**Background**

Small assembly shops put glue, sealant and grease on parts in batches too small for a production line. A specialist maker of dispensing equipment wants a desktop glue dispensing robot with two tables and four syringes. It will be sold through dealers, who install it, train the operators and service it with hand tools.

**Goals**

- Either table can be loaded while the other is worked. Both can also run in step.
- Each table carries 10 kg and a fixture of up to 140 × 170 mm. Customers' fixtures bolt down with M4 on a 20 mm grid. At least two needles reach all of each fixture.
- Usable travel is at least 450 mm across, 270 mm front to back and 90 mm vertically. Work may stand 80 mm above the table or lie flat on it.
- Speed is 800 mm/s horizontally and 350 mm/s vertically, reached within 0.3 s at full payload. The vertical slide carries 5 kg besides its own parts.
- Needles return to a point within 0.05 mm.
- Syringes can be set as close as 55 mm. Each tip adjusts by 3 mm up and down, and any syringe can be shut off.
- A hand-held teach pendant hangs on the machine without costing travel.

**Constraints**

- 300 machines a year.
- At most 900 wide, 650 deep and 650 mm high, moving parts included and loose leads excepted. At most 50 kg.
- 230 V mains and shop air at 0.4 to 0.6 MPa.
- 30 cc Luer-lock barrels, 25 to 26 mm across.
- Dripping glue must not fall on the guides.
- On an emergency stop or power loss the head stays up, glue pressure vents, and nothing restarts without a reset.
- Electrical equipment to EN 60204-1.
- The electrics can be reached with the tables in place.

# The design

Positions are in mm: x from the middle, y to the rear, z up from the bench.

**What the moving masses ask**

1. **Load cases.** I estimate 1.2 kg for a moving table, 3.8 kg for the cross carriage with the vertical unit, and 1.8 kg for the vertical slide with its head. Reaching 800 mm/s in 0.3 s is 2.7 m/s².

| Axis | Moving mass | Force needed, before friction | Motor force at speed |
|---|---|---|---|
| Y, each table | 11.2 kg | 30 N | 41 N |
| X | 10.6 kg | 28 N | 65 N |
| Z | 6.8 kg | 67 N weight + 8 N | 99 N |

**Two tables under one bridge**

2. **The bridge is fixed and the tables move.** A moving bridge over fixed tables would carry about 7.5 kg of structure besides the loaded head: 18 kg × 2.7 = 49 N, more than a table motor gives. It would also sweep over the table being loaded. With a fixed bridge, each table comes forward on its own.

3. **The bridge is a beam between two uprights.** The uprights are 25 × 76 × 328. Accelerating X puts 14 N on each at 284 above its foot. As free cantilevers they would sway 0.018 mm.

**One drive, used four times**

4. **Toothed belts, not screws.** At 800 mm/s a screw of 10 mm lead turns at 4,800 rpm, where a stepper has little torque left. A 20-tooth pulley of 3 mm pitch moves 60 mm a turn, so 800 rpm is enough without a gearbox. At 6,400 microsteps a turn, one step is 0.009 mm.

5. **Common parts.** Every axis has two 12 mm rails, four blocks, a 15 mm belt, and the same motor mount, idler fork, belt jaw and keeper. Y has 1.2 N m motors, X and Z 1.9 N m. The Z payload hangs 167 ahead of the X rails: 49 N × 0.167 m / 0.052 m / 2 = 79 N a block, against a rating of about 2,800 N.

6. **The vertical motor has a spring-applied brake.** A belt does not hold a load by itself. The head asks 67 N × 9.55 mm = 0.64 N m, and the brake holds 2 N m. A capacitor store keeps the motor holding while the brake closes, for an estimated 55 ms.

**Keeping drips off the guides**

7. **Each table reaches round a closed lid.** The saddle runs beneath the cover. Its wings leave through side slots 11 high, and two cheeks rise from them to the table. Drips land on the lid or the stainless deck. X and Z have the same arrangement: a crowned cover with carriage cheeks round its edges.

**The pendant beside the moving head**

8. **The vertical unit passes in front of the pendant.** The pendant hangs on the right upright with its left edge near x 235. If the 88 wide vertical body had to stop there, 435 of travel would remain, short of 450. So the X carriage's cheeks hold the body 62 ahead of the rail seats. It clears the pendant's case by 8, and a slot in the lower cheek passes the hanger.

**Four needles that return to height**

9. **Spacing, height and clamping have separate screws.** Each block slides on a 270 long T-slotted bar and is locked from above. The holder drops into a blind slot and stands on an M3 jack screw, 0.5 mm a turn, so it cannot fall. A sprung thumb screw then clamps it. The barrel's collar stands on a ledge, which sets a new barrel's height.

**Electrics, cables and air**

10. **The console floor carries the electrics.** These are the mains filter, the 24 V supply, four drivers, the controller and an interface board. The stop button drops two relays in series; the drives and valve stay off, and the brake stays closed, until reset. Three deck sheets slide out to the rear, each after two screws, with the tables in place.

11. **Cables rise inside the left upright.** A drag chain on the beam takes the Z leads and one air tube to a manifold behind the vertical unit. Four tubes with slack loops go on to the syringes. One valve feeds all four, and an ejector gives suck-back. The manifold's fittings seal themselves when a tube is pulled.

**Making 300 a year**

- **Extruded 6063-T6, then milled:** front panel, side rails, uprights, beam, Y beds and covers, Z body, and the X and Z covers. Eight dies make them all, since the uprights share one section and the X and Z covers another. Rail seats carry 0.3 of stock to mill flat.
- **Milled 6061-T6:** cross members, saddles, cheeks, tables, carriages, Z plate and caps, manifold, bar, blocks, holders and the small drive blocks. Most have pockets or threads on several faces.
- **Laser-cut sheet, bent where needed:** 5052 side plates, end plates, upright caps and hoods, mild steel floor, rear panel and air box, 304 stainless deck and belt keepers.
- **Others:** the holders' thumb screws are turned in 42CrMo4 and the pendant's peg in 303 stainless. The thumb screws' springs are wound in 304. The interface board is FR4.
- **Bought:** guides, motors, belts, pulleys, idlers, electrics, pendant, drag chain, air parts, barrels and needles.

**Assembly**

1. Join the side rails and six cross members on dowels.
2. Fit the loaded floor from below, then the feet and rear panel.
3. Build each Y unit on the bench, tension its belt, set it on its dowels, then fit cover and table.
4. Join beam and uprights, set the bridge down, and build X into it.
5. Fit the front panel and side plates, then the vertical unit and drag chain.
6. Fit the bar, blocks, loaded holders and air box.
7. Plug the cables from above and slide in the deck. Hang the pendant.

For service, the X belt's tension screw is reached through the air box with its lid off.

**Check against the brief**

- **Load one table, work the other:** missed, for want of guards; the reach is there, but tight. Fully forward, a table's rear edge is 9 ahead of the needles. A centred 140 mm fixture clears the holders by 4. No guard stands between the loading hand and the moving head, so that risk must be assessed, and interlocked guards must keep hands out of the head's sweep at both tables. In 4 a guard has no room, so the bridge must stand further back; brought forward, the right table would cover the emergency stop.
- **Fixtures:** met; the tables are 160 × 196 with M4 at 20. In step, each table has its own pair of needles. For alternate work, a pair 50 apart in the middle covers x ±222, and the fixtures end at 213.
- **10 kg and 5 kg payloads:** 10 kg met for the guides, 11.2 × 9.81 / 4 = 27 N a block of about 2,800, but to be tested for the drive, which has 41 − 30 = 11 N left for friction; 5 kg missed, since one strand of Z's belt, set to 35 N, loses 75 / 2 = 37.5 N and runs slack; to be tested once the air cylinder named below is in.
- **Travel:** met; 494, 300 and 100 between the controller's limits.
- **Work height:** met; the tips run from 99 above the table to 1 below its top.
- **Speed and 0.3 s:** to be tested on X and Y; missed on Z, and to be tested there once the air cylinder keeps its belt taut. The motors have the force before friction: 30 of 41 N on Y, 28 of 65 N on X, 75 of 99 N on Z.
- **0.05 mm repeatability:** to be tested.
- **Syringe spacing and height:** met; 4 down and 6 up. Pairs can stand 50 apart and four in a row 55, where a thumb screw between two blocks asks for block 26 + spring 15.5 + knob 12 = 53.5. A knob of 15 would ask for 57.
- **Shut-off:** met, by hand at the manifold.
- **Pendant:** met; no travel lost.
- **Size:** to be checked once the guards are drawn; without them about 807 wide over the head's sweep, 588 deep with the pendant's plug, 570 high with the tubes.
- **Mass:** to be weighed; the design figure is 45 kg, which leaves 5 kg for the four changes named at the end.
- **Mains, air and barrels:** met; the power supply is for 230 V, the regulator for 0.05 to 0.6 MPa, and the top ring's 26.2 bore takes barrels up to 26.
- **Drips:** met from above; each Y lid is 116 wide over guides 79 wide, and the X and Z guides stand behind the needles. The side slots have no bellows.
- **Stop, power loss and EN 60204-1:** to be tested.
- **Access to the electrics:** met, but partly from below. The deck opens three bays, 140 and twice 114 wide; the boxes under the table units come out with the floor.
- **300 a year:** not shown; the eight dies and the milling must be quoted.
- **Service with hand tools:** to be tried on a belt change, which drives out the idler's pressed pin.

Weak spots, all still open:

- A loaded table at full speed holds 3.6 J, and the far ends have no switch. Two bumpers take an estimated 3.4 J, so each end has two pairs, for 2 × 3.4 = 6.8 J, on a stop block 88 wide. The cross carriage brings 10.6 × 0.8² / 2 = 3.4 J to two like them, which leaves nothing over, and the air cylinder will add mass. X needs two pairs at each end as well, to be tested.
- The belts are set to 35 N a strand, because the motor's shaft is rated for 75 N. Shared evenly, the hanging load leaves Z's slack strand 1.5 N, and acceleration uses that up. The air cylinder must take the weight off it; tooth jump must then be tested.
- The brake holds through the belt, so a broken belt drops the head. An air cylinder, its pressure set to the payload, must carry slightly more than the loaded slide's weight, which leaves the belt little but the 8 N of acceleration. It must keep its air when the supply fails or the glue pressure vents, and needs room on the X carriage and a tube of its own in the drag chain.
- There are no encoders, so lost steps go unnoticed until the next homing. Either the motors get them, or the buyer must agree to do without.
- Where two holders stand close, one is lifted out to change a barrel; the buyer must be asked if that will do.
- About 135 N in the middle of a Y lid closes its 1.5 gap to the saddle. A leaning hand can press harder, so the lid must be made stiffer; to be tested.

Four changes are not in the model that follows, and all hold up its release: the guards, with the bridge set back for them, the air cylinder, the second pairs of X bumpers and the stiffer Y lids. Still to be worked out are where guards, interlocks, bridge and added bumpers stand, the cylinder's bore, place and air circuit, and the lids' section.

design.py (build123d, millimetres) builds the pieces and their assembly, and ends with product, the parts list, where each made piece names the folder of its shop programs. Its other words: bodies: what moves as one, the first standing still; joins: how the copies of a body hold; joints: a tree, each at 0 in the pose drawn; stops: copies that meet at the end of a range; couples: gears, screws, belts and cables; cables: drawn only; order: each copy with the way it comes from, and how far; show: about six seconds of the product at work; carries: the load of its use; yearly: how many are made in a year; spec: the ratings, loads, sizes and flows of such a product; drives: what moves each axis; tools: tool points with their payload. Part 1 of 4:

FILE: design.py
"""Twin-table desktop dispensing robot with four syringes: console, two Y tables, bridge with X, Z slide and head."""
import math
from collections import defaultdict
from types import SimpleNamespace

from build123d import *


# ---------------------------------------------------------------- patterns


def pm(*sizes):
    """Each size to both sides of the middle."""
    return [side * size for size in sizes for side in (-1, 1)]


def grid(first, second):
    return [(a, b) for a in first for b in second]


def row(count, pitch, middle=0):
    return [middle + pitch * (n - (count - 1) / 2) for n in range(count)]


def shifted(pattern, a, b=0):
    return [(p + a, q + b) for p, q in pattern]


# ---------------------------------------------------------------- fasteners and fits
PITCH = {2.5: 0.45, 3: 0.5, 4: 0.7, 5: 0.8, 6: 1, 8: 1.25}
CLEAR = {2.5: 2.9, 3: 3.4, 4: 4.5, 5: 5.5, 6: 6.6, 8: 9}
SINK = {3: 6, 4: 7.5, 5: 9}  # counterbores
HEADS = {"ISO4762": {2.5: (4.5, 2.5), 3: (5.5, 3), 4: (7, 4), 5: (8.5, 5), 6: (10, 6)},
         "ISO7380": {3: (5.7, 1.65), 4: (7.6, 2.2), 5: (9.5, 2.75)},
         "ISO7045": {3: (5.6, 2.4), 4: (8, 3.1)},
         "ISO10642": {3: (6.72, 1.86), 4: (8.96, 2.48)}}
CLINCH = {3: (4.2, 6.3, 1.5), 4: (5.4, 7.9, 2)}  # hole, body, height
DOWEL_D, DOWEL_L, DOWEL_SUNK = 4, 10, 5.5  # ISO 2338
PRESS, SLIP = -0.02, 0.04  # of reamed holes on their pins
PLAY, LEAD_IN = 0.2, 0.5  # of milled holes round bought parts; chamfer at their mouths
SHEET, PLATE = 1.5, 2
LINE_R = 0.4  # of the fine lines along the extrusions

# ---------------------------------------------------------------- console
WIDTH, FOOT_H, DECK_Z = 650, 20, 132
FRAME_Y, FRAME_L = 48, 500  # the frame begins behind the front panel
FRAME_MID, FRAME_END = FRAME_Y + FRAME_L / 2, FRAME_Y + FRAME_L
CONSOLE_H, CONSOLE_MID = DECK_Z - FOOT_H, (DECK_Z + FOOT_H) / 2
INNER, OUTER = 300, WIDTH / 2 - PLATE  # half widths between and over the side rails
NOSE_Y, NOSE_LOW, NOSE_HIGH, WAIST_Z, SLOPE, PANEL_WALL = -20, 79, 107, 65, 25, 3
PANEL_LINE = [(0, FOOT_H, 1), (0, WAIST_Z, 11), (NOSE_Y, NOSE_LOW, 11), (NOSE_Y, NOSE_HIGH, 6),
              (NOSE_Y + (DECK_Z - NOSE_HIGH) / math.tan(math.radians(SLOPE)), DECK_Z, 10)]
PANEL_PORTS = {(6.5, 26.5): 45, (-13.5, 92): 0, (42, 125.5): -90}  # screw ports and the way each opens
BUTTON_X, STOP_X, BUTTON_Y = [-125, 112, 162, 262], 212, 6
BUTTON_D, STOP_D, BUTTON_TRAVEL, STOP_TRAVEL, LEGEND_T = 19, 16, 2.5, 4, 0.5
ROCKER_AT, ROCKER_CUT, ROCKER_TILT = (209, 43.5), (28.7, 22), 8
SOCKET_AT, SOCKET_CUT, JACK_PITCH, JACK_H, SOCKET_FLANGE = (-219, 45), (20, 11.5), 25, 5, 0.8  # D-sub 9
RAIL_WEB, RAIL_FLANGE, RAIL_REBATE = 4, 8, 8  # side rail
SIDE_SCREWS = grid(row(3, 218, FRAME_MID), [FOOT_H + RAIL_FLANGE / 2, DECK_Z - RAIL_FLANGE / 2])
RAIL_WINDOW, RAIL_WINDOW_R, GROMMET_WALL, GROMMET_LIP = (26, 62), 7, 1, 1.5  # cable way through the web
FLANGE_WINDOW_W, FLANGE_WINDOW_R, LINER_WALL = 14, 4.5, 0.6  # and through the flange
MEMBER_W, MEMBER_H, MEMBER_Y = 20, 30, [58, 278, 538]  # cross members
MEMBER_ENDS = [12, 24]  # end screws, from the face that carries the sheet
MEMBER_DOWEL = (6, 18)  # behind the middle, and from that face
MEMBER_TOP = DECK_Z - SHEET
MEMBER_LEVELS = pm(*[MEMBER_TOP - CONSOLE_MID - depth for depth in MEMBER_ENDS])  # from the side rail's middle
SHEET_W, DECK_T, DECK_PLAY = 611, 1.2, 0.5  # deck and floor; the deck is three sheets that slide out to the rear
DECK_X, SIDE_DECK_X, REAR_X, FOOT_X = pm(40), [200, 290], pm(120, 230), pm(264)
REAR_SCREWS = grid(REAR_X, [FOOT_H + SHEET + MEMBER_H / 2, DECK_Z - SHEET - MEMBER_H / 2])
FEET, FOOT_NOTCH = grid(FOOT_X, MEMBER_Y[::2]), 40
INLET_AT, INLET_CUT, INLET_SCREWS = (265, CONSOLE_MID), (27.5, 32), grid(pm(20), [0])  # IEC 60320 C14
FAN_AT, FAN_S, FAN_T, FAN_SCREWS = (0, CONSOLE_MID), 40, 10, grid(pm(16), pm(16))

# ---------------------------------------------------------------- electrics on the floor
FLOOR_Z = FOOT_H + SHEET
SUPPLY_AT, SUPPLY, SUPPLY_SCREWS, TERMINALS = (175, 205), (215, 115, 30), grid(pm(75), pm(25)), row(9, 9.5)
STRIP, STRIP_Z = (14, 88), (4, 18)  # the supply's terminal strip
FILTER_AT, FILTER_EARS = (150, 108), grid([0], pm(28))
DRIVER_X, DRIVER_Y, DRIVER_EARS = {"z": -210, "x": -85, "y1": 40, "y2": 165}, 350, grid(pm(56), [0])
DRIVER_PLUG_Y, DRIVER_PLUG_TOP, DRIVER_PLUGS = 32.5, 28, {"signal": -28, "alarm": -17, "power": 14, "motor": 30}
EAR_T, STANDOFF_H, PCB_T = 3, 8, 1.6
CONTROLLER_AT, CONTROLLER, CONTROLLER_HOLES = (-210, 205), (150, 100), grid(pm(70), pm(45))
CONTROLLER_AXES, CONTROLLER_ROW, CONTROLLER_RIBBON = dict(zip(DRIVER_X, row(4, 30))), 42, (66, 10)
BOARD_AT, BOARD, BOARD_R, BOARD_HOLES = (-40, 215), (160, 90), 3, grid(pm(25, 75), pm(40))
BOARD_PLUGS = {"supply": (72, 0), "ribbon": (-70, 0), "stop": (40, -30), "controller": (-58, -30),
               **{f"button {n + 1}": (x, -30) for n, x in enumerate(row(4, 11, -23.5))},
               **{f"{axis} sensor": (x, 30) for axis, x in zip(DRIVER_X, row(4, 13, -48.5))},
               **{name: (x, 30) for name, x in zip(("pedal", "valve", "brake", "fan"), row(4, 11, -0.5))},
               **{f"{axis} driver": (x, 30) for axis, x in zip(("x", "y1", "y2"), row(3, 13, 55))},
               "z driver": (-35.5, 12), "z alarm": (-48.5, 12)}
FLOOR_EARTHS = {"inlet": (270, 470, 90), "rear": (215, 470, 90), "frame": (265, 335, -90), "front": (270, 115, -90),
                "filter": (235, 108, 180), "supply": (46, 122, 90)}  # a stud for each wire, and the way its lug points
REAR_EARTH_AT, FRONT_EARTH_AT, FILTER_EARTH_Z = (205, CONSOLE_MID), (250, 28), 7
LUG_REACH, LUG_T, WASHER_T = 16, 0.8, 0.9
FRAME_EARTH_AT = (REAR_X[-1], MEMBER_Y[1] + MEMBER_W / 2, FLOOR_Z + MEMBER_H / 2)

# ---------------------------------------------------------------- what all four axes share
# An axis has its own frame: x along the travel toward the motor, y across, z up from the rail seats.
WEB_LOW, WEB_TOP, PAD, SHOULDER_H = -5, -1, (19, 33.5), 1.5
SEAT_STOCK = 0.3  # extruded on the rail seats, and milled off
RAIL_V, RAIL_W, RAIL_H, RAIL_PITCH, RAIL_SINK = 26, 12, 8, 25, 4.5  # miniature rail MGN12
BLOCK_L, BLOCK_W, BLOCK_LOW, BLOCK_TOP, BLOCK_HOLES = 34.7, 27, 3, 13, grid(pm(7.5), pm(10))  # block MGN12C
BLOCK_SEAT, CHANNEL_W, CHANNEL_TOP = 18, 25, 17.5
MOTOR_S, MOTOR_HOLES, MOTOR_FLANGE, PILOT_D, SHAFT_D = 56.4, grid(pm(23.57), pm(23.57)), 5, 38.1, 8  # NEMA 23
SHORT_MOTOR, LONG_MOTOR, BRAKE_L, LEAD_BOX, LEAD_BACK = 56, 76, 40, (9, 12, 7), 21
MOUNT_S, MOUNT_T, MOUNT_BORE, SPIGOT_D, SPIGOT_H, MOUNT_SCREWS = 57, 8, 25, 30, 3, grid(pm(20), pm(13))
MOTOR_FACE, PILOT_SEAT, PILOT_PLAY, SPIGOT_PLAY = WEB_LOW - MOUNT_T, 2, 0.1, 0.1
BELT_PITCH, BELT_W, TEETH, TOOTH_R = 3, 15, 20, 1  # HTD 3M, set to 35 N a strand: at rest a motor's shaft bears 70 N of its rated 75
PITCH_R = BELT_PITCH * TEETH / (2 * math.pi)
BELT_BACK, BELT_LAND, TOOTH_AT = PITCH_R + 0.8, PITCH_R - 0.38, PITCH_R - 0.58
HUB_D, HUB_Z, SHAFT_FLAT = 16, -5.7, 3.5
FLANGE_D, FLANGE_PLAY, IDLER_FLANGE = 23, 0.5, 1
PIN_D, PIN_L, IDLER_HUB, IDLER_W = 5, 24, 8, 18.4  # ISO 2338, through the bearings of a toothed idler
FORK_W, FORK_H, FORK_GAP, FORK_BACK, FORK_BASE, TENSION_WALL = 14, 24.5, 18.5, 18, 6, 4
IDLER_WINDOW, FLANGE_ROOM, FLANGE_ROOM_H = (-28, 9), (31, 26), 1.5
JAW_L, JAW_V, JAW_BACK, JAW_SCREWS = 18, 4.5, 3, pm(5.5)
KEEPER_T, KEEPER_SQUEEZE, KEEPER_SLOT = 1.2, 0.2, (CLEAR[3], 4.2)
JAW_H, JAW_GROOVES = CHANNEL_TOP - KEEPER_T, row(6, BELT_PITCH)
SENSOR_V, SENSOR_SCREWS, SENSOR_CABLE, SENSOR_BASE, CABLE_HOLE = -3, [-7, -14], -20, 3, 6.5
BUMPER_D, BUMPER_L, BUMPER_STUD, BUMPER_V, Y_BUMPER_V = 10, 8, 6, pm(24), pm(24, 38)  # two at each end, and four on Y
OVERTRAVEL = 3  # the home sensor trips, and the controller's limits lie, this far inside the bumpers
# low and high are the carriage's places on its bumpers; home is the end that has the sensor; leads turns the motor's socket
Y = SimpleNamespace(now=59, low=-184, high=122, home=1, pulley=146, idler=-211, clamp=-1.5, blocks=24, rail=(-232, 168), carriage=84, top=21.5,
                    motor=SHORT_MOTOR, leads=-90)
X = SimpleNamespace(now=-115, low=-250, high=250, home=-1, pulley=271, idler=-278, clamp=-2.5, blocks=24, rail=(-297.5, 297.5), carriage=84, top=26,
                    motor=LONG_MOTOR, leads=180)
Z = SimpleNamespace(now=18, low=-75, high=31, home=1, pulley=91, idler=-104, clamp=2.5, blocks=21, rail=(-122, 78), carriage=78, top=26,
                    motor=LONG_MOTOR, leads=0)

# ---------------------------------------------------------------- Y units
Y_UNITS, HOUSING_W, HOUSING_H = {"y1": -128, "y2": 128}, 116, 30
HOUSING_TOP, BED_WALL, BED_WALL_TOP, SKIRT_LOW = WEB_LOW + HOUSING_H, 2.5, 6, 17
BED_PORT, BED_PORT_D, COVER_PORT, COVER_EDGE = (44, 2.5), 7, (54.5, 21), 46.5
BED_PORTS, COVER_PORTS = (grid(pm(v), [w]) for v, w in (BED_PORT, COVER_PORT))
BED_FOOT, BED_SOLE, BED_DOWEL_V = (34, 55), WEB_LOW - SHEET, 37.5  # its feet stand on the cross members, between the deck's sheets
BED_SCREWS = grid([y - FRAME_MID for y in MEMBER_Y], pm(51.5))
BED_X = [x + v for x in Y_UNITS.values() for _, v in BED_SCREWS[:2]]
BED_DOWEL_X = [x - BED_DOWEL_V for x in Y_UNITS.values()]
DECK_SPAN, SIDE_DECK_SPAN = pm(Y_UNITS["y2"] - BED_FOOT[1] - DECK_PLAY), (Y_UNITS["y2"] + BED_FOOT[1] + DECK_PLAY, SHEET_W / 2)
STOP_BLOCK = (16, 64, HOUSING_TOP - PLATE)  # the cover lies on both
STOP_WING_V, STOP_WING_LOW = 44, 8  # its wings carry the outer bumpers
STOP_FACES = [Y.low - Y.carriage / 2 - BUMPER_L, Y.high + Y.carriage / 2 + BUMPER_L]
WING_V, WING_LOW, WING_TOP, WING_SCREWS = 61, 7, 15.5, pm(20)
SADDLE_V, SADDLE_SHOULDER, WING_PLAY = RAIL_V + BLOCK_W / 2 + 1, 45, 0.2
TABLE_AT = -16  # the table stands ahead of its saddle, so that it comes out from under the needles
CHEEK_V, CHEEK_LOW, CHEEK = 59.5, -3, (100, 10, 33)
TABLE, TABLE_R, TABLE_GRID, TABLE_SCREWS = (160, 196, 8), 4, grid(row(8, 20), row(10, 20)), pm(40)
TABLE_LOW, TABLE_V = CHEEK_LOW + CHEEK[2], CHEEK_V + CHEEK[1] / 2
TABLE_DOWELS = pm(20)  # both stand in the cheek on the master rail's side

# ---------------------------------------------------------------- bridge
UPRIGHT_Y, UPRIGHT, UPRIGHT_WALL = 330, (25, 76, 328), 5
UPRIGHT_X = INNER + UPRIGHT[0] / 2
UPRIGHT_CELLS, UPRIGHT_BOLTS = [(12, 31), (41, 63)], [6, 36, 69.5]  # from the front face
UPRIGHT_DOWELS = grid([6.5], [4.5, 71.5])  # outward of its middle, and from the front face
UPRIGHT_LINES = grid(pm(7.5), [0, UPRIGHT[1]]) + grid(pm(UPRIGHT[0] / 2), [15, UPRIGHT[1] - 15])
DUCT_W, DUCT_Y = UPRIGHT_CELLS[1][1] - UPRIGHT_CELLS[1][0], UPRIGHT_Y + sum(UPRIGHT_CELLS[1]) / 2
BEAM_WINDOW, AIR_WINDOW = (395, 448), (365, 448)  # heights of the cable ways in the left upright
KEY_HOLE = 14  # a ball-end key reaches the X belt's tension screw through the air box, with its lid off
BEAM_Z, BEAM_H, BEAM_WALL, LIP_TOP = 416, 88, 3, 17
COVER_W, COVER_T, COVER_LOW, COVER_FLAT, COVER_CROWN, COVER_SCREW_V, COVER_LINES = 72, 4, 27, 54, 2, pm(14), pm(24)
X_COVER_L, X_COVER_SCREWS = 640, pm(317)
SEAT_Y = UPRIGHT_Y + COVER_LOW  # plane of the X rail seats
BEAM_REAR = COVER_LOW - UPRIGHT[1]
BEAM_PORTS, BEAM_PORT_D = grid(pm(35.5), [COVER_LOW - y for y in UPRIGHT_BOLTS[1:]]), 10
BEAM_DOWELS, BEAM_BOSS_D = grid(pm(39), [-25.5]), 9
MOTOR_NOTCH, CHAIN_SLOT = (208, 60), (-243, 26)  # start and height; middle and length
X_HOOD_AT, X_HOOD, X_HOOD_POST, X_HOOD_POSTS = 254, (102, BEAM_H), 45, pm(35.5)
CARRIAGE_V, CHEEK_IN, CHEEK_TOP, CHEEK_SCREW_V, TONGUE_H, TONGUE_PLAY = 48, 37.5, 34, pm(43), 1, 0.4
SOLE_V, CHEEK_UNDER, FORK_ROOM, FORK_ROOM_H = RAIL_V + BLOCK_W / 2 + 0.5, LIP_TOP + 1, (52, FORK_W + 4), 3
X_CHEEK_TOP = 62  # the X carriage's cheeks hold the Z unit out in front of the hanging pendant
HANGER_SLOT, HANGER_SLOT_R = (42, 17), 6.5  # length and width, in the lower cheek
PEG_AT, PEG_D, PEG_L, PEG_STUD = (309, 366.5), 9, 24, 8
PEG_NECK, PEG_NECK_L, PEG_LIFT, PEG_HOLE, PEG_HOLE_AT = 6, 21.2, 22, 2.2, 6

# ---------------------------------------------------------------- Z unit
Z_ENDS, Z_BODY_W, Z_LIP, RIB_V, RIB_SCREW_V = (-128, 129), 88, 2.5, 31, pm(37.5)
Z_SEAT_Y = SEAT_Y - X_CHEEK_TOP + MOTOR_FACE
CAP_T, CAP_SCREW_W, LUG_L, LUG_V, LUG_LOW = 8, -7, 6, (9, 30), 13.5
POST_L = Z_ENDS[1] - LUG_L - BUMPER_L - Z.high - Z.carriage // 2  # these posts bring the upper bumpers down past the pulley
Z_HOOD_U, Z_HOOD_POST, Z_HOOD_POSTS = (63, 134), 150, grid([74, 106], RIB_SCREW_V)
Z_HOOD_FRONT = Z_SEAT_Y - MOTOR_FACE
Z_PLATE, Z_PLATE_TOP, Z_PLATE_SCREWS = (182, 100, 8), 61, grid(row(4, 32), CHEEK_SCREW_V)
Z_PLATE_AT, Z_CHEEK_LOW = -23, -77  # the plate hangs below its carriage, on cheeks that pass the lower cap
BAR_U, BAR_HOLES = -67, row(5, 21.5)  # the crossbar, from the middle of the plate's screws
Z_PLATE_TAPS = grid(row(5, 18, BAR_U), [0]) + grid([BAR_U], [v for v in BAR_HOLES if v])
MANIFOLD_AT, MANIFOLD = (-120, 530), (50, 26, 24)
MANIFOLD_Z, MANIFOLD_FEED, MANIFOLD_PORTS, MANIFOLD_SCREWS = 4, -17, [7, 19], [(-5, -6), (17, -6)]
FITTING_L, COUPLER = 16, ((-183, 425, 501), (0.8, -0.3, 0.55))

# ---------------------------------------------------------------- drag chain
CHAIN_W, CHAIN_H, LINK, CHAIN_START, LOWER_LINKS, LOOP_LINKS, UPPER_LINKS = 32, 17, 18.5, -247, 19, 6, 10
CHAIN_Z, CHAIN_R = BEAM_Z + BEAM_H / 2 + CHAIN_H / 2, LINK / 2 / math.sin(math.pi / 2 / LOOP_LINKS)
CHAIN_TURN = CHAIN_START + LOWER_LINKS * LINK
CHAIN_END = CHAIN_TURN - UPPER_LINKS * LINK
BRACKET_L, BRACKET_T, BRACKET_SCREWS, INSERT_L = 25, 2.5, grid([-18], pm(7)), 4

# ---------------------------------------------------------------- syringe head
# A holder's frame stands on the barrel's axis, level with the foot of its plate.
BAR, BAR_OFFSET, NEEDLE_X = (270, 14, 26), 8, [-226, -176, -58, 0]
BAR_SLOT, BAR_LIP, BAR_CHAMBER = 6.2, 3, (11, 5.5)  # T-slot for slot-6 nuts
BAR_FLOOR = BAR_LIP + BAR_CHAMBER[1] - BAR[1]
BAR_AT = (X.now + BAR_OFFSET, Z_SEAT_Y - CHEEK_TOP - Z_PLATE[2], BEAM_Z + Z.now + Z_PLATE_AT + BAR_U)
SLIDE, SLIDE_LOW, SLIDE_GAP = (26, 14, 65.5), -45.5, 0.2
TONGUE_L, TONGUE_Z = BAR_LIP + 0.1, (BAR_SLOT / 2 - 6, BAR_SLOT / 2)
HOOK_L, HOOK_LOW, LOCK_Y = 12, BAR[2] / 2 + 0.3, BAR[1] / 2  # the block reaches over the bar, and is locked from above
SLIDE_SLOT, SLIDE_LIP, SLIDE_CHAMBER, SLIDE_PLAY, SLIDE_SINK = 8, 3, (14, 5), 0.05, 3.8
SLIDE_FLOOR, SLOT_END, SLOT_R, CHAMBER_R = SLIDE_LIP + SLIDE_CHAMBER[1] - SLIDE[1], SLIDE_LOW + 5, 3.2, 6.2
SLIDER_Z, SLIDER_NECK, HOLDER_SCREWS = (-36.5, 9.5), (SLIDE_SLOT - 0.4, SLIDE_GAP + SLIDE_LIP + SLIDE_PLAY), [26.5, 46.5]
JACK_Y, JACK_L, JACK_HEAD, JACK_COLLAR = -7.8, 16, (12, 2.5), (6, 5)  # DIN 464 M3 under the slider: 0.5 a turn, 4 down and 6 up
HOLDER_W, HOLDER_H, HOLDER_FRONT, HOLDER_BACK, HOLDER_TAPER, HOLDER_DROP = 38, 75, 13, 22, 20, 59
TROUGH_W, TROUGH_D, RING_SCREW_Y = 31, 1.5, 18
TOP_RING_X, TOP_RING_T, TOP_RING_FRONT, TOP_RING_FLAT, TOP_RING_SCREWS = (-20, 18), 4.5, -15, 18, pm(14)
TOP_RING_BORE = 26.2  # takes 30 cc and 55 cc barrels to 26 across; the screw lays the barrel against its far side
LOW_RING_D, LOW_RING_T, LOW_RING_SCREWS = 18, 5, pm(4.5)
COLLAR_SEAT, LEDGE_BORE = 4, 8.2  # the barrel's Luer collar stands on a ledge
NEEDLE_Y = BAR_AT[1] - BAR[1] - SLIDE[1] - SLIDE_GAP - HOLDER_BACK
ADJUSTER_Z, ADJUSTER_SIDES, KNOB_D, KNOB_L, KNOB_NOSE, KNOB_HEEL = -19.5, [-1, 1, 1, 1], 9.5, 12, 3, 1.5
SPRING_D, SPRING_WIRE, SPRING_L, SPRING_FREE, SPRING_COILS = 6.5, 0.7, 15.5, 20, 6
SPRING_GUIDE, GUIDE_D, RELIEF, RELIEF_D = 12, 4.8, 1.5, 3
ADJUSTER_Y = -SLIDE[1] + SLIDE_LIP + SLIDE_CHAMBER[1] / 2
ADJUSTER_L = SPRING_L + (SLIDE[0] - SLIDE_CHAMBER[0]) / 2 + SLIDE_PLAY
BARREL_D, BARREL_BORE, BARREL_TOP, FLANGE_T, COLLAR_D = 25, 22.5, 109, 2, 10  # 30 cc barrel with Luer lock
ORING_Z, BARB_TOP, HUB_TIP, NEEDLE_TIP = 102, 134, -14, -21

# ---------------------------------------------------------------- air box, from its front lower corner on the upright
AIR_AT, AIR = (-WIDTH / 2, UPRIGHT_Y, 278), (68, 86, 182)
AIR_MID, GAUGE_Z, THROTTLE_Z, REGULATOR_Z = -AIR[0] / 2, 136, 93, 45
GAUGE_D, REGULATOR_D, THROTTLE_D, BULKHEAD_D, BULKHEAD_L, SILENCER_D = 39, 30, 8, 12, 16, 10
OUTLETS, AIR_INLET, PEDAL_AT, EJECTOR_AT = [(-49, 34), (-14, 34)], (-49, 60), (-13, 14), (-18, 57)
VALVE_Z, EJECTOR_H = 90, 24
VALVE_SCREWS = grid([-34, -18], [VALVE_Z])
PRESSURE_Y, VACUUM_Y, SUPPLY_Y, GAUGE_Y, STUB = 66, 73, 16, 38, 6  # planes of the tubes inside
AIR_SCREWS = [(UPRIGHT_BOLTS[1], 12), (UPRIGHT_BOLTS[2], 160)]
STEM_D, STEM_L = 5, 3.5  # the knobs sit on these
LID_TAB, LID_SCREWS, LID_PLAY = 14, grid([9 - AIR[0]], [12, 76]), 0.25
FINGER_AT, FINGER_D = (55, 158), 18

# ---------------------------------------------------------------- pendant
PENDANT_T, PENDANT_LEAN, PENDANT_L, HANG_AT, PLUG_L, SEAM = 26, 7.5, 183, (13, 11), 30, 0.6
PENDANT_LINE = [(0, 6, 300), (49, 0, 5), (50, -74, 25), (37, -98, 35), (34.5, -178, 4), (12, -PENDANT_L, 40)]
SCREEN, SCREEN_Z, KEY_X = (60, 47), -33.5, row(4, 13.6)
JOG_Z, NUMBER_Z, SOFT_Z = row(3, 13, -96.5), row(4, 10, -136.5), -70
KEYS = {"Number key": ((12, 8.5), "#d5dde0", grid(KEY_X[:3], NUMBER_Z)),
        "Function key": ((12, 8.5), "#55b9e6", grid(KEY_X[3:], NUMBER_Z)),
        "Jog key": ((12, 11), "#4a3630", [at for at in grid(KEY_X[:3], JOG_Z) if at != (KEY_X[1], JOG_Z[1])]),
        "Run key": ((12, 11), "#f08454", [(KEY_X[1], JOG_Z[1])]),
        "Mode key": ((12, 11), "#55b9e6", grid(KEY_X[3:], JOG_Z[1:])),
        "Halt key": ((12, 11), "#e2323e", [(KEY_X[3], JOG_Z[0])]),
        "Soft key": ((12, 11), "#d5dde0", grid(pm(20), [SOFT_Z])),
        "Enter key": ((18, 11), "#d5dde0", [(0, SOFT_Z)])}
FERRITE_L, FERRITES = 38, [((296, 282, DECK_Z + 11), (1, 0, 0)), ((-140, -110, 15), (33, -14, -9))]

# ================================================================ features
UP, DOWN = (Align.CENTER, Align.CENTER, Align.MIN), (Align.CENTER, Align.CENTER, Align.MAX)
WAY = {"+X": (1, 0, 0), "-X": (-1, 0, 0), "+Y": (0, 1, 0), "-Y": (0, -1, 0), "+Z": (0, 0, 1), "-Z": (0, 0, -1)}


def on(face, level, pattern=((0, 0),)):
    """Places on the face that looks that way, each with its z out of the face."""
    point = {"X": lambda a, b: (level, a, b), "Y": lambda a, b: (a, level, b), "Z": lambda a, b: (a, b, level)}[face[1]]
    return [Plane(point(a, b), (0, 1, 0) if face[1] == "X" else (1, 0, 0), WAY[face]).location for a, b in pattern]


def outline(corners):
    """A face inside corners (x, y), or (x, y, radius) where they are rounded."""
    with BuildSketch() as face:
        turn = sum(a[0] * b[1] - a[1] * b[0] for a, b in zip(corners, corners[1:] + corners[:1]))
        Polygon(*[corner[:2] for corner in (corners if turn > 0 else corners[::-1])], align=None)
        for x, y, radius in (corner for corner in corners if len(corner) == 3):
            fillet(face.vertices().sort_by_distance((x, y, 0))[0], radius)
    return face.sketch


def mirrored(half):
    """The corners of a whole outline from those of its right half."""
    return half + [(-x, *rest) for x, *rest in reversed(half) if x]


def slab(xs, ys, zs, mode=Mode.ADD):
    with Locations((sum(xs) / 2, sum(ys) / 2, sum(zs) / 2)):
        Box(*[abs(b - a) for a, b in (xs, ys, zs)], mode=mode)


def boss(places, d, height):
    with Locations(*places):
        Cylinder(d / 2, height, align=UP)


def hexagon(across, low, high, mode=Mode.ADD):
    with BuildSketch(Plane.XY.offset(low)) as flats:
        RegularPolygon(across / 2, 6, major_radius=False)
    extrude(flats.sketch, high - low, mode=mode)


def turned(profile):
    """Adds a profile of (radius, z) revolved about z."""
    revolve(Plane.XZ * outline(profile), Axis.Z)


def drilled(places, d, depth):
    with Locations(*places):
        Cylinder(d / 2, depth, align=DOWN, mode=Mode.SUBTRACT)


def bored(places, d, depth):
    """A seat with a lead-in."""
    drilled(places, d, depth)
    with Locations(*places):
        Cone(d / 2, d / 2 + LEAD_IN, LEAD_IN, align=DOWN, mode=Mode.SUBTRACT)


def tapped(places, m, depth):
    """A blind thread, with its core hole three pitches deeper."""
    drilled(places, m - PITCH[m], depth + 3 * PITCH[m])
    drilled(places, m, depth)


def tapped_through(places, m, depth):
    drilled(places, m, depth)


def counterbored(places, m, sink, depth):
    drilled(places, CLEAR[m], depth)
    drilled(places, SINK[m], sink)


def countersunk(places, m, depth):
    d, height = HEADS["ISO10642"][m]
    drilled(places, CLEAR[m], depth)
    with Locations(*places):
        Cone(m / 2, d / 2, height, align=DOWN, mode=Mode.SUBTRACT)


def dowel_seats(places, fit):
    """Reamed and blind: with PRESS it holds its dowel, with SLIP it is set on it."""
    drilled(places, DOWEL_D + fit, DOWEL_SUNK)


def window(places, size, radius, depth):
    with BuildSketch(*[Plane(place) for place in places]) as opening:
        RectangleRounded(*size, radius)
    extrude(opening.sketch, -depth, mode=Mode.SUBTRACT)


def fine_lines(pattern):
    """Cuts into a section the half-round lines that run along its faces."""
    with Locations(*pattern):
        Circle(LINE_R, mode=Mode.SUBTRACT)


def screw_ports(ports, m, d):
    """Adds to a section the open tubes whose ends are tapped; each opens over 60 degrees."""
    core = (m - PITCH[m]) / 2
    for at, angle in ports.items():
        with Locations(at):
            Circle(d / 2)
            Circle(core, mode=Mode.SUBTRACT)
            Rectangle(d, core, rotation=angle, align=(Align.MIN, Align.CENTER), mode=Mode.SUBTRACT)


def tray(plane, xs, ys, heights, t=SHEET):
    """Adds a sheet on the plane with flanges folded up, inside radius t; xs and ys are its outside sizes."""
    flat = {"X": list(xs), "Y": list(ys)}
    for side in heights:
        flat[side[1]][side[0] == "+"] -= 2 * t * sum(WAY[side])
    with Locations(plane.location):
        slab(flat["X"], flat["Y"], (0, t))
    for side, height in heights.items():
        along = "Y" if side[1] == "X" else "X"
        wing = 2 * t if along == "Y" else t - 0.3  # the flanges at x cover the edges of those at y
        low, high = flat[along]
        spans = [(low, high), (low - wing * ("-" + along in heights), high + wing * ("+" + along in heights))]
        edge = flat[side[1]][side[0] == "+"]
        for is_wall, (start, end) in enumerate(spans):
            middle = (edge, (start + end) / 2, 0) if along == "Y" else ((start + end) / 2, edge, 0)
            across = Plane(middle, WAY[side], Vector(WAY[side]).cross(Vector(WAY["+Z"])))
            with BuildSketch(Plane(plane.location * across.location)) as section, Locations((t * is_wall, 2 * t)):
                if is_wall:
                    Rectangle(t, height - 2 * t, align=Align.MIN)
                else:
                    Circle(2 * t)
                    Circle(t, mode=Mode.SUBTRACT)
                    Rectangle(2 * t, 2 * t, align=(Align.MIN, Align.MAX), mode=Mode.INTERSECT)
            extrude(section.sketch, (end - start) / 2, both=True)


# ================================================================ console
def on_slope(xs):
    z = NOSE_HIGH + (BUTTON_Y - NOSE_Y) * math.tan(math.radians(SLOPE))
    return [Pos(x, BUTTON_Y, z) * Rot(SLOPE, 0, 0) for x in xs]


def front_panel_section():
    with BuildSketch() as section:
        add(outline(PANEL_LINE + [(2 * FRAME_Y, DECK_Z), (2 * FRAME_Y, FOOT_H)]))
        offset(amount=-PANEL_WALL, kind=Kind.INTERSECTION, mode=Mode.SUBTRACT)
        with Locations((FRAME_Y, 0)):
            Rectangle(2 * FRAME_Y, 2 * DECK_Z, align=Align.MIN, mode=Mode.SUBTRACT)
        with Locations(*PANEL_PORTS):
            Circle(4.3)
        screw_ports(PANEL_PORTS, 4, 8.6)
    return section.sketch


def panel_windows():
    return [(on("-Y", 0, [ROCKER_AT]), ROCKER_CUT, 1.5, PANEL_WALL),  # round corners
            (on("-Y", 0, [SOCKET_AT]), SOCKET_CUT, 3, PANEL_WALL)]


def make_front_panel():
    with BuildPart() as panel:
        extrude(Plane.YZ * front_panel_section(), OUTER, both=True)
        drilled(on("+X", OUTER, PANEL_PORTS) + on("-X", -OUTER, PANEL_PORTS), 4, 10)
        drilled(on_slope(BUTTON_X), BUTTON_D + PLAY, PANEL_WALL)
        drilled(on_slope([STOP_X]), STOP_D + PLAY, PANEL_WALL)
        for opening in panel_windows():
            window(*opening)
        tapped_through(on("-Y", 0, shifted(grid(pm(JACK_PITCH / 2), [0]), *SOCKET_AT)), 3, PANEL_WALL)
        drilled(on("-Z", FOOT_H, [FRONT_EARTH_AT]), 4, PANEL_WALL)  # for the earth stud
    return panel.part


def side_rail_section():
    """A channel that opens outward, rebated for deck and floor."""
    top, depth = CONSOLE_H / 2, OUTER - INNER
    half = [(top - SHEET, 0), (top - SHEET, RAIL_REBATE), (top, RAIL_REBATE), (top, depth),
            (top - RAIL_FLANGE, depth), (top - RAIL_FLANGE, RAIL_WEB, 1)]
    return outline(mirrored(half))


def rail_windows():
    """The cables' way through the web and up into the upright, by the side that each faces."""
    duct, top = DUCT_Y - FRAME_MID, CONSOLE_H / 2
    return {"+X": (on("+X", RAIL_WEB, [(duct, 0)]), RAIL_WINDOW, RAIL_WINDOW_R, RAIL_WEB),
            **{face: (on(face, level, [(UPRIGHT_X - INNER, duct)]), (FLANGE_WINDOW_W, DUCT_W), FLANGE_WINDOW_R, RAIL_FLANGE)
               for face, level in (("+Z", top), ("-Z", -top))}}


def make_side_rail():
    top, depth, bolt_x = CONSOLE_H / 2, OUTER - INNER, UPRIGHT_X - INNER
    behind, below = MEMBER_DOWEL
    with BuildPart() as rail:
        extrude(Plane.ZX * side_rail_section(), FRAME_L / 2, both=True)
        drilled(on("+X", RAIL_WEB, shifted(grid(MEMBER_Y, MEMBER_LEVELS), -FRAME_MID)), CLEAR[5], RAIL_WEB)
        drilled(on("+X", RAIL_WEB, shifted(grid(MEMBER_Y, pm(top - SHEET - below)), behind - FRAME_MID)), DOWEL_D + SLIP, RAIL_WEB)
        tapped(on("+X", depth, shifted(SIDE_SCREWS, -FRAME_MID, -CONSOLE_MID)), 4, 9.5)
        for face, level in (("+Z", top), ("-Z", -top)):  # both flanges alike: one piece serves left and right
            drilled(on(face, level, grid([bolt_x], [UPRIGHT_Y + y - FRAME_MID for y in UPRIGHT_BOLTS])), CLEAR[6], RAIL_FLANGE)
            dowel_seats(on(face, level, shifted(UPRIGHT_DOWELS, bolt_x, UPRIGHT_Y - FRAME_MID)), PRESS)
        for opening in rail_windows().values():
            window(*opening)
    return rail.part


def member_dowels(sunk=0):
    behind, below = MEMBER_DOWEL
    return on("+X", INNER - sunk, [(behind, -below)]) + on("-X", sunk - INNER, [(behind, -below)])


def make_cross_member():
    """z = 0 is the face that carries the deck and the Y beds or, turned over, the floor."""
    with BuildPart() as member:
        Box(2 * INNER, MEMBER_W, MEMBER_H, align=DOWN)
        ends = grid([0], [-depth for depth in MEMBER_ENDS])
        tapped(on("+X", INNER, ends) + on("-X", -INNER, ends), 5, 13.5)
        tapped(on("+Z", 0, grid(BED_X, [0])), 4, 9.5)
        tapped(on("+Z", 0, grid(DECK_X + pm(*SIDE_DECK_X), [0])), 4, 6)
        tapped(on("+Z", 0, grid(FOOT_X, [0])), 8, 18)
        tapped(on("+Y", MEMBER_W / 2, grid(REAR_X, [-MEMBER_H / 2])), 4, 8)
        dowel_seats(member_dowels() + on("+Z", 0, grid(BED_DOWEL_X, [0])), PRESS)
    return member.part


def make_side_plate():
    with BuildPart() as plate:
        extrude(Plane.YZ * outline(PANEL_LINE + [(FRAME_END + SHEET, DECK_Z, 1), (FRAME_END + SHEET, FOOT_H, 1)]), PLATE)
        drilled(on("+X", PLATE, SIDE_SCREWS + list(PANEL_PORTS)), CLEAR[4], PLATE)
    return plate.part


def make_deck(span, screws_x):
    """Its edges run under the Y beds and the uprights; with two screws out it slides to the rear, and opens the console."""
    with BuildPart() as deck:
        slab(span, (FRAME_Y, FRAME_END + SHEET), pm(DECK_T / 2))
        drilled(on("+Z", DECK_T / 2, grid(screws_x, MEMBER_Y[-1:])), CLEAR[4], DECK_T)
    return deck.part


def floor_screws():
    return grid(BED_X, MEMBER_Y)


def floor_nuts():
    return [at for x in DRIVER_X.values() for at in shifted(DRIVER_EARS, x, DRIVER_Y)] + shifted(FILTER_EARS, *FILTER_AT)


def floor_standoffs():
    return shifted(BOARD_HOLES, *BOARD_AT) + shifted(CONTROLLER_HOLES, *CONTROLLER_AT)


def make_floor():
    with BuildPart() as floor:
        slab(pm(SHEET_W / 2), (FRAME_Y, FRAME_END), (0, SHEET))
        drilled(on("+Z", SHEET, floor_screws() + shifted(SUPPLY_SCREWS, *SUPPLY_AT)), CLEAR[4], SHEET)
        window(on("+Z", SHEET, FEET), (FOOT_NOTCH, FOOT_NOTCH), 3, SHEET)  # it drops out past the feet
        drilled(on("+Z", SHEET, floor_nuts()), CLINCH[4][0], SHEET)
        drilled(on("+Z", SHEET, floor_standoffs()), CLINCH[3][0], SHEET)
        drilled(on("+Z", SHEET, [at[:2] for at in FLOOR_EARTHS.values()]), 4, SHEET)
        window(on("+Z", SHEET, grid(row(16, 14, -90), [108])), (4, 44), 1.9, SHEET)  # air comes in at the front
    return floor.part


def make_rear_panel():
    with BuildPart() as panel:
        slab(pm(OUTER), (0, SHEET), (FOOT_H, DECK_Z))
        for low, high in (DECK_SPAN, SIDE_DECK_SPAN, [-x for x in SIDE_DECK_SPAN[::-1]]):  # the deck's sheets pass over it
            slab((low - DECK_PLAY, high + DECK_PLAY), (0, SHEET), (MEMBER_TOP, DECK_Z), Mode.SUBTRACT)
        drilled(on("+Y", SHEET, REAR_SCREWS), CLEAR[4], SHEET)
        drilled(on("+Y", SHEET, shifted(INLET_SCREWS, *INLET_AT) + shifted(FAN_SCREWS, *FAN_AT)), CLEAR[3], SHEET)
        drilled(on("+Y", SHEET, [REAR_EARTH_AT]), 4, SHEET)
        window(on("+Y", SHEET, [INLET_AT]), INLET_CUT, 2, SHEET)
        for z in row(6, 6):  # the fan's grille
            window(on("+Y", SHEET, shifted([FAN_AT], 0, z)), (2 * round(math.sqrt(19 ** 2 - z ** 2)), 4), 1.9, SHEET)
    return panel.part


def make_interface_board():
    with BuildPart() as board:
        with BuildSketch():
            RectangleRounded(*BOARD, BOARD_R)
            with Locations(*BOARD_HOLES):
                Circle(1.6, mode=Mode.SUBTRACT)
        extrude(amount=PCB_T)
    return board.part


# ================================================================ pieces of every axis
def rail_holes(axis, pitch=RAIL_PITCH):
    return [u for u in row(51, pitch, axis.now) if axis.rail[0] + 5 < u < axis.rail[1] - 5]


def rail_screws(axis):
    """In every second hole, and in the last at each end."""
    holes = rail_holes(axis)
    return grid(sorted({holes[0], *rail_holes(axis, 2 * RAIL_PITCH), holes[-1]}), pm(RAIL_V))


def block_screws(axis):
    return [at for u, v in grid(pm(axis.blocks), pm(RAIL_V)) for at in shifted(BLOCK_HOLES, u, v)]


def sensor_place(axis, offset=0):
    """The home sensor's slot, or a place that far from it toward the home end."""
    return (axis.high if axis.home > 0 else axis.low) + axis.clamp + axis.home * (JAW_L / 2 - OVERTRAVEL + offset)


def bumper_places(axis):
    return grid(Y_BUMPER_V if axis is Y else BUMPER_V, [(BLOCK_TOP + axis.top) / 2])


def rail_seats(stock):
    """Adds to a section the two pads, and the shoulder that the master rail lies against."""
    with Locations(*grid(pm(sum(PAD) / 2), [WEB_TOP])):
        Rectangle(PAD[1] - PAD[0], stock - WEB_TOP, align=(Align.CENTER, Align.MIN))
    with Locations((PAD[1], 0)):
        Rectangle(PAD[1] - RAIL_V - RAIL_W / 2 + stock, SHOULDER_H, align=(Align.MAX, Align.MIN))


def idler_window(axis):
    """Guides the fork's lower leg: places, size, corner radius and depth, as for every window."""
    return on("+Z", WEB_TOP, [(axis.idler + sum(IDLER_WINDOW) / 2, 0)]), (IDLER_WINDOW[1] - IDLER_WINDOW[0], FORK_W + 0.2), 4, WEB_TOP - WEB_LOW


def flange_room(axis):
    return on("+Z", WEB_TOP, [(axis.idler, 0)]), FLANGE_ROOM, 6, FLANGE_ROOM_H


def drive_features(axis):
    """Cuts the holes for rails, motor mount, sensor and idler into the web of an axis."""
    web = WEB_TOP - WEB_LOW
    tapped_through(on("+Z", 0, rail_screws(axis)), 3, -WEB_LOW)
    drilled(on("+Z", WEB_TOP, [(axis.pulley, 0)]), SPIGOT_D, web)
    countersunk(on("+Z", WEB_TOP, shifted(MOUNT_SCREWS, axis.pulley)), 4, web)
    tapped_through(on("+Z", WEB_TOP, [(sensor_place(axis, u), SENSOR_V) for u in SENSOR_SCREWS]), 3, web)
    drilled(on("+Z", WEB_TOP, [(sensor_place(axis, SENSOR_CABLE), SENSOR_V)]), CABLE_HOLE, web)
    window(*idler_window(axis))
    window(*flange_room(axis))


def fork_room(axis):
    """The carriage runs over the idler's fork at the end of its travel; the thin Y saddle is notched right through."""
    return on("-Z", CHANNEL_TOP, [(-axis.carriage / 2, 0)]), FORK_ROOM, 6, axis.top - CHANNEL_TOP if axis is Y else FORK_ROOM_H


def carriage_features(axis, top):
    window(*fork_room(axis))
    counterbored(on("+Z", top, block_screws(axis)), 3, top - BLOCK_SEAT, top - BLOCK_TOP)
    countersunk(on("+Z", axis.top, shifted(grid(JAW_SCREWS, [JAW_V]), axis.clamp)), 3, axis.top - CHANNEL_TOP)


def make_motor_mount():
    with BuildPart() as mount:
        with BuildSketch():
            RectangleRounded(MOUNT_S, MOUNT_S, 4)
        extrude(amount=MOUNT_T)
        boss(on("+Z", MOUNT_T), SPIGOT_D - SPIGOT_PLAY, SPIGOT_H)
        chamfer(mount.edges().group_by(Axis.Z)[-1], LEAD_IN)
        drilled(on("-Z", 0), MOUNT_BORE, MOUNT_T + SPIGOT_H)
        bored(on("-Z", 0), PILOT_D + PILOT_PLAY, PILOT_SEAT)  # NEMA 23 pilot
        tapped_through(on("+Z", MOUNT_T, MOTOR_HOLES + MOUNT_SCREWS), 4, MOUNT_T)
    return mount.part


def fork_outline():
    return outline([(-FORK_BACK, -FORK_W / 2, 1), (FORK_W / 2, -FORK_W / 2, 6.5), (FORK_W / 2, FORK_W / 2, 6.5), (-FORK_BACK, FORK_W / 2, 1)])


def make_idler_fork():
    with BuildPart() as fork:
        extrude(fork_outline(), FORK_H / 2, both=True)
        slab((FORK_BASE - FORK_BACK, FORK_W), pm(FORK_W), pm(FORK_GAP / 2), Mode.SUBTRACT)
        drilled(on("+Z", FORK_H / 2), PIN_D + PRESS, FORK_H)
        tapped_through(on("-X", -FORK_BACK), 4, FORK_BASE)
    return fork.part


def make_belt_jaw():
    face, height = BELT_LAND - JAW_V, JAW_H
    with BuildPart() as jaw:
        with BuildSketch():
            with Locations((0, -JAW_BACK)):
                Rectangle(JAW_L, JAW_BACK + face, align=(Align.CENTER, Align.MIN))
            with Locations(*grid(JAW_GROOVES, [TOOTH_AT - JAW_V + 1])):  # grooves for the HTD 3M teeth
                SlotCenterToCenter(2, 2 * TOOTH_R, rotation=90, mode=Mode.SUBTRACT)
        extrude(amount=height)
        tapped(on("+Z", height, grid(JAW_SCREWS, [0])), 3, 8)
    return jaw.part

def make_belt_keeper():
    """One leg squeezes the belt into the jaw, set in two slots; the other is the home sensor's flag."""
    with BuildPart() as keeper:
        tray(Plane.XY, pm(JAW_L / 2), (JAW_V - BELT_BACK - KEEPER_T + KEEPER_SQUEEZE, JAW_V - SENSOR_V + KEEPER_T / 2), {"-Y": 14, "+Y": 13}, KEEPER_T)
        window(on("-Z", 0, grid(JAW_SCREWS, [0])), KEEPER_SLOT, 1.6, KEEPER_T)
    return keeper.part


# ================================================================ Y units
def y_bed_section(stock=0):
    half = HOUSING_W / 2
    with BuildSketch() as section:
        add(outline(mirrored([(BED_FOOT[0], WEB_LOW), (BED_FOOT[0], BED_SOLE - stock), (BED_FOOT[1], BED_SOLE - stock), (BED_FOOT[1], WEB_LOW), (half, WEB_LOW, 0.5),
                              (half, BED_WALL_TOP, 0.5), (half - BED_WALL, BED_WALL_TOP, 0.5), (half - BED_WALL, WEB_TOP)])))
        rail_seats(stock)
        with Locations(*grid(pm(BED_PORT[0]), [WEB_TOP])):
            Rectangle(BED_PORT_D, BED_PORT[1] - WEB_TOP, align=(Align.CENTER, Align.MIN))
        screw_ports(dict.fromkeys(BED_PORTS, 90), 4, BED_PORT_D)
    return section.sketch


def stop_block_screws():
    return grid([STOP_FACES[0] - STOP_BLOCK[0] / 2, STOP_FACES[1] + STOP_BLOCK[0] / 2], pm(RAIL_V))


def make_y_bed():
    with BuildPart() as bed:
        extrude(Plane.YZ * y_bed_section(), FRAME_L / 2, both=True)
        drive_features(Y)
        drilled(on("+Z", WEB_TOP, BED_SCREWS), CLEAR[4], WEB_TOP - BED_SOLE)
        drilled(on("+Z", WEB_TOP, [(y - FRAME_MID, BED_DOWEL_V) for y in MEMBER_Y[::2]]), DOWEL_D + SLIP, WEB_TOP - BED_SOLE)
        countersunk(on("-Z", WEB_LOW, stop_block_screws()), 4, -WEB_LOW)
        drilled(on("+X", FRAME_L / 2, BED_PORTS) + on("-X", -FRAME_L / 2, BED_PORTS), 4, 7.5)
    return bed.part


def y_cover_section():
    """Its solid edges keep a leaning hand off the saddle."""
    half, under = HOUSING_W / 2, HOUSING_TOP - PLATE
    with BuildSketch() as section:
        add(outline(mirrored([(half, HOUSING_TOP, 1), (half, SKIRT_LOW, 0.5), (COVER_EDGE, SKIRT_LOW, 0.5), (COVER_EDGE, under, 0.5)])))
        screw_ports(dict.fromkeys(COVER_PORTS, -90), 3, 6)
    return section.sketch


def make_y_cover():
    with BuildPart() as cover:
        extrude(Plane.YZ * y_cover_section(), FRAME_L / 2, both=True)
        drilled(on("+X", FRAME_L / 2, COVER_PORTS) + on("-X", -FRAME_L / 2, COVER_PORTS), 3, 7.5)
    return cover.part


def make_y_end_plate():
    with BuildPart() as plate:
        with BuildSketch(Plane.YZ):
            with Locations((0, WEB_LOW + HOUSING_H / 2)):
                RectangleRounded(HOUSING_W, HOUSING_H, 1)
            for ports, m in ((BED_PORTS, 4), (COVER_PORTS, 3)):
                with Locations(*ports):
                    Circle(CLEAR[m] / 2, mode=Mode.SUBTRACT)
        extrude(amount=PLATE)
    return plate.part


def make_stop_block():
    length, width, height = STOP_BLOCK
    with BuildPart() as block:
        slab((-length, 0), pm(width / 2), (0, height))
        slab((-length, 0), pm(STOP_WING_V), (STOP_WING_LOW, height))  # over the rail's shoulder and the bed's screw ports
        counterbored(on("-X", -length, [(0, BELT_W / 2)]), 4, length - TENSION_WALL, length)
        tapped(on("+X", 0, bumper_places(Y)), 4, BUMPER_STUD + 1.5)
        tapped(on("-Z", 0, grid([-length / 2], pm(RAIL_V))), 4, 8.5)
    return block.part


def make_y_saddle():
    half = [(CHANNEL_W / 2, CHANNEL_TOP), (CHANNEL_W / 2, BLOCK_TOP), (SADDLE_V, BLOCK_TOP), (SADDLE_V, WING_LOW), (WING_V, WING_LOW),
            (WING_V, WING_TOP), (SADDLE_SHOULDER, WING_TOP), (SADDLE_SHOULDER, Y.top)]
    with BuildPart() as saddle:
        extrude(Plane.YZ * outline(mirrored(half)), Y.carriage / 2, both=True)
        carriage_features(Y, Y.top)
        wings = shifted(grid(WING_SCREWS, [(WING_LOW + WING_TOP) / 2]), TABLE_AT)
        tapped(on("+Y", WING_V, wings) + on("-Y", -WING_V, wings), 4, 9.5)
    return saddle.part


def make_table_cheek():
    length, thick, height = CHEEK
    with BuildPart() as cheek:
        slab(pm(length / 2), (0, thick), (0, height))
        slab(pm(length / 2), (0, WING_V - CHEEK_V), (WING_LOW - CHEEK_LOW - WING_PLAY, WING_TOP - CHEEK_LOW), Mode.SUBTRACT)  # the saddle's wing sits here
        counterbored(on("+Y", thick, grid(WING_SCREWS, [(WING_LOW + WING_TOP) / 2 - CHEEK_LOW])), 4, 4.5, thick)
        tapped(on("+Z", height, grid(TABLE_SCREWS, [thick / 2])), 4, 10)
        dowel_seats(on("+Z", height, grid(TABLE_DOWELS, [thick / 2])), PRESS)
    return cheek.part


def make_table():
    length, width, thick = TABLE
    with BuildPart() as table:
        with BuildSketch():
            RectangleRounded(length, width, TABLE_R)
        extrude(amount=thick)
        tapped_through(on("+Z", thick, TABLE_GRID), 4, thick)
        counterbored(on("+Z", thick, grid(TABLE_SCREWS, pm(TABLE_V))), 4, 4.5, thick)
        drilled(on("+Z", thick, grid(TABLE_DOWELS, [TABLE_V])), DOWEL_D + SLIP, thick)
    return table.part


# ================================================================ bridge
def upright_section():
    width, depth, _ = UPRIGHT
    with BuildSketch() as section:
        RectangleRounded(width, depth, 1, align=(Align.CENTER, Align.MIN))
        fine_lines(UPRIGHT_LINES)
        for front, back in UPRIGHT_CELLS:  # the rear cell is the cable duct
            with Locations((0, (front + back) / 2)):
                RectangleRounded(width - 2 * UPRIGHT_WALL, back - front, 1.5, mode=Mode.SUBTRACT)
    return section.sketch


def on_upright(pattern):
    """Places across the X axis as (y, z) on an upright."""
    return [(COVER_LOW - w, BEAM_Z + v - DECK_Z) for v, w in pattern]


def upright_features(side):
    width, _, height = UPRIGHT
    outside, inside = ("+X", "-X")[::side]
    extrude(upright_section(), height)
    tapped(on("-Z", 0, grid([0], UPRIGHT_BOLTS)), 6, 14)
    tapped_through(on("+Z", height, grid([0], UPRIGHT_BOLTS[1:])), 3, height - on_upright(BEAM_PORTS)[-1][1])
    counterbored(on(outside, side * width / 2, on_upright(BEAM_PORTS)), 5, 5, width)
    dowel_seats(on("-Z", 0, [(side * x, y) for x, y in UPRIGHT_DOWELS]), SLIP)
    drilled(on(inside, -side * width / 2, on_upright(BEAM_DOWELS)), DOWEL_D + SLIP, UPRIGHT_WALL)
    tapped(on(inside, -side * width / 2, on_upright(bumper_places(X))), 4, BUMPER_STUD + 1.5)
    tapped(on("-Y", 0, grid([side * (X_COVER_SCREWS[1] - UPRIGHT_X)], [BEAM_Z + v - DECK_Z for v in COVER_SCREW_V])), 3, 7.5)


def upright_windows():
    """The cables' ways from the duct into the beam and the air box, by the side that each faces."""
    half = UPRIGHT[0] / 2
    return {face: (on(face, level, [(DUCT_Y - UPRIGHT_Y, (low + high) / 2 - DECK_Z)]), (DUCT_W, high - low), 4.5, UPRIGHT_WALL + 1.5)
            for face, level, (low, high) in (("+X", half, BEAM_WINDOW), ("-X", -half, AIR_WINDOW))}


def key_hole():
    return on("-X", -UPRIGHT[0] / 2, on_upright([(0, BELT_W / 2)]))


def make_left_upright():
    half = UPRIGHT[0] / 2
    with BuildPart() as upright:
        upright_features(-1)
        for opening in upright_windows().values():
            window(*opening)
        drilled(on("+X", half, on_upright([(0, BELT_W / 2)])), CLEAR[4], UPRIGHT_WALL)  # the X belt's tension screw
        drilled(key_hole(), KEY_HOLE, UPRIGHT_WALL + 1.5)
        tapped(on("-X", -half, shifted(AIR_SCREWS, 0, AIR_AT[2] - DECK_Z)), 5, 10)
    return upright.part


def make_right_upright():
    with BuildPart() as upright:
        upright_features(1)
        tapped(on("-Y", 0, shifted([PEG_AT], -UPRIGHT_X, -DECK_Z)), 4, PEG_STUD + 0.5)
    return upright.part


def make_upright_cap():
    with BuildPart() as cap:
        with BuildSketch():
            RectangleRounded(*UPRIGHT[:2], 1, align=(Align.CENTER, Align.MIN))
            with Locations(*grid([0], UPRIGHT_BOLTS[1:])):
                Circle(CLEAR[3] / 2, mode=Mode.SUBTRACT)
        extrude(amount=SHEET)
    return cap.part


def stud_profile(root, tip):
    """The profile of an M4 thread with its relief and lead-in."""
    return [(RELIEF_D / 2, root), (RELIEF_D / 2, root - RELIEF), (2, root - RELIEF), (2, tip + 0.5), (1.5, tip), (0, tip)]


def peg_profile():
    return [(0, PEG_L), (PEG_D / 2 - 1, PEG_L), (PEG_D / 2, PEG_L - 1), (PEG_D / 2, PEG_NECK_L), (PEG_NECK / 2, PEG_NECK_L), (PEG_NECK / 2, 0), *stud_profile(0, 1 - PEG_STUD)]


def make_pendant_peg():
    """The square shoulder of its head keeps the pendant's hanger on; a pin in the cross hole tightens it."""
    with BuildPart() as peg:
        turned(peg_profile())
        drilled(on("+X", PEG_NECK / 2, [(0, PEG_HOLE_AT)]), PEG_HOLE, PEG_NECK)
    return peg.part


def beam_section(stock=0):
    half, inside = BEAM_H / 2, BEAM_H / 2 - BEAM_WALL
    with BuildSketch() as section:
        add(outline(mirrored([(half, BEAM_REAR, 1.5), (half, LIP_TOP, 1), (inside, LIP_TOP, 1), (inside, WEB_TOP)])))
        add(outline(mirrored([(inside, BEAM_REAR + BEAM_WALL), (inside, WEB_LOW)])), mode=Mode.SUBTRACT)
        rail_seats(stock)
        with Locations(*BEAM_DOWELS):
            Circle(BEAM_BOSS_D / 2)
        for v, w in BEAM_PORTS:  # each port fills its corner
            wall = WEB_LOW if w > BEAM_REAR / 2 else BEAM_REAR + BEAM_WALL
            with Locations(((v + math.copysign(inside, v)) / 2, (w + wall) / 2)):
                Rectangle(inside - abs(v), abs(wall - w))
            screw_ports({(v, w): math.degrees(math.atan2(math.copysign(1, w - wall), -math.copysign(1, v)))}, 5, BEAM_PORT_D)
    return section.sketch


def beam_windows():
    """The notch for the motor, open to the end, and the cables' way up into the drag chain."""
    start, end = MOTOR_NOTCH[0], INNER + 10
    return {"-Z": (on("-Z", BEAM_REAR, [((start + end) / 2, 0)]), (end - start, MOTOR_NOTCH[1]), 6, BEAM_WALL),
            "+Y": (on("+Y", BEAM_H / 2, [(CHAIN_SLOT[0], SEAT_Y - DUCT_Y)]), (CHAIN_SLOT[1], DUCT_W), 4, BEAM_WALL)}


def boss_gap():
    """Under the cables' way, the upper dowels' boss is cut through."""
    v, w = BEAM_DOWELS[1]
    inside = BEAM_H / 2 - BEAM_WALL
    return on("+Y", inside, [(CHAIN_SLOT[0], w)]), (CHAIN_SLOT[1] - 1, BEAM_BOSS_D + 3), 4, inside - v + BEAM_BOSS_D / 2


def make_beam():
    top, duct = BEAM_H / 2, SEAT_Y - DUCT_Y
    with BuildPart() as beam:
        extrude(Plane.YZ * beam_section(), INNER, both=True)
        drive_features(X)
        drilled(on("+X", INNER, BEAM_PORTS) + on("-X", -INNER, BEAM_PORTS), 5, 12)
        dowel_seats(on("+X", INNER, BEAM_DOWELS) + on("-X", -INNER, BEAM_DOWELS), PRESS)
        for opening in (*beam_windows().values(), boss_gap()):
            window(*opening)
        tapped_through(on("-Z", BEAM_REAR, grid([X_HOOD_AT], X_HOOD_POSTS)), 4, BEAM_PORTS[1][1] - BEAM_REAR + BEAM_PORT_D / 2)
        tapped_through(on("+Y", top, shifted(BRACKET_SCREWS, CHAIN_START, duct)), 3, BEAM_WALL)
    return beam.part


def cover_section():
    """The crowned strip that covers X and Z."""
    top = COVER_LOW + COVER_T
    with BuildSketch() as section:
        add(outline(mirrored([(COVER_W / 2, COVER_LOW, 0.5), (COVER_W / 2, top - COVER_CROWN, 1), (COVER_FLAT / 2, top, 20)])))
        fine_lines(grid(COVER_LINES, [top]))
    return section.sketch


def make_x_cover():
    with BuildPart() as cover:
        extrude(Plane.YZ * cover_section(), X_COVER_L / 2, both=True)
        drilled(on("+Z", COVER_LOW + COVER_T, grid(X_COVER_SCREWS, COVER_SCREW_V)), CLEAR[3], COVER_T)
    return cover.part
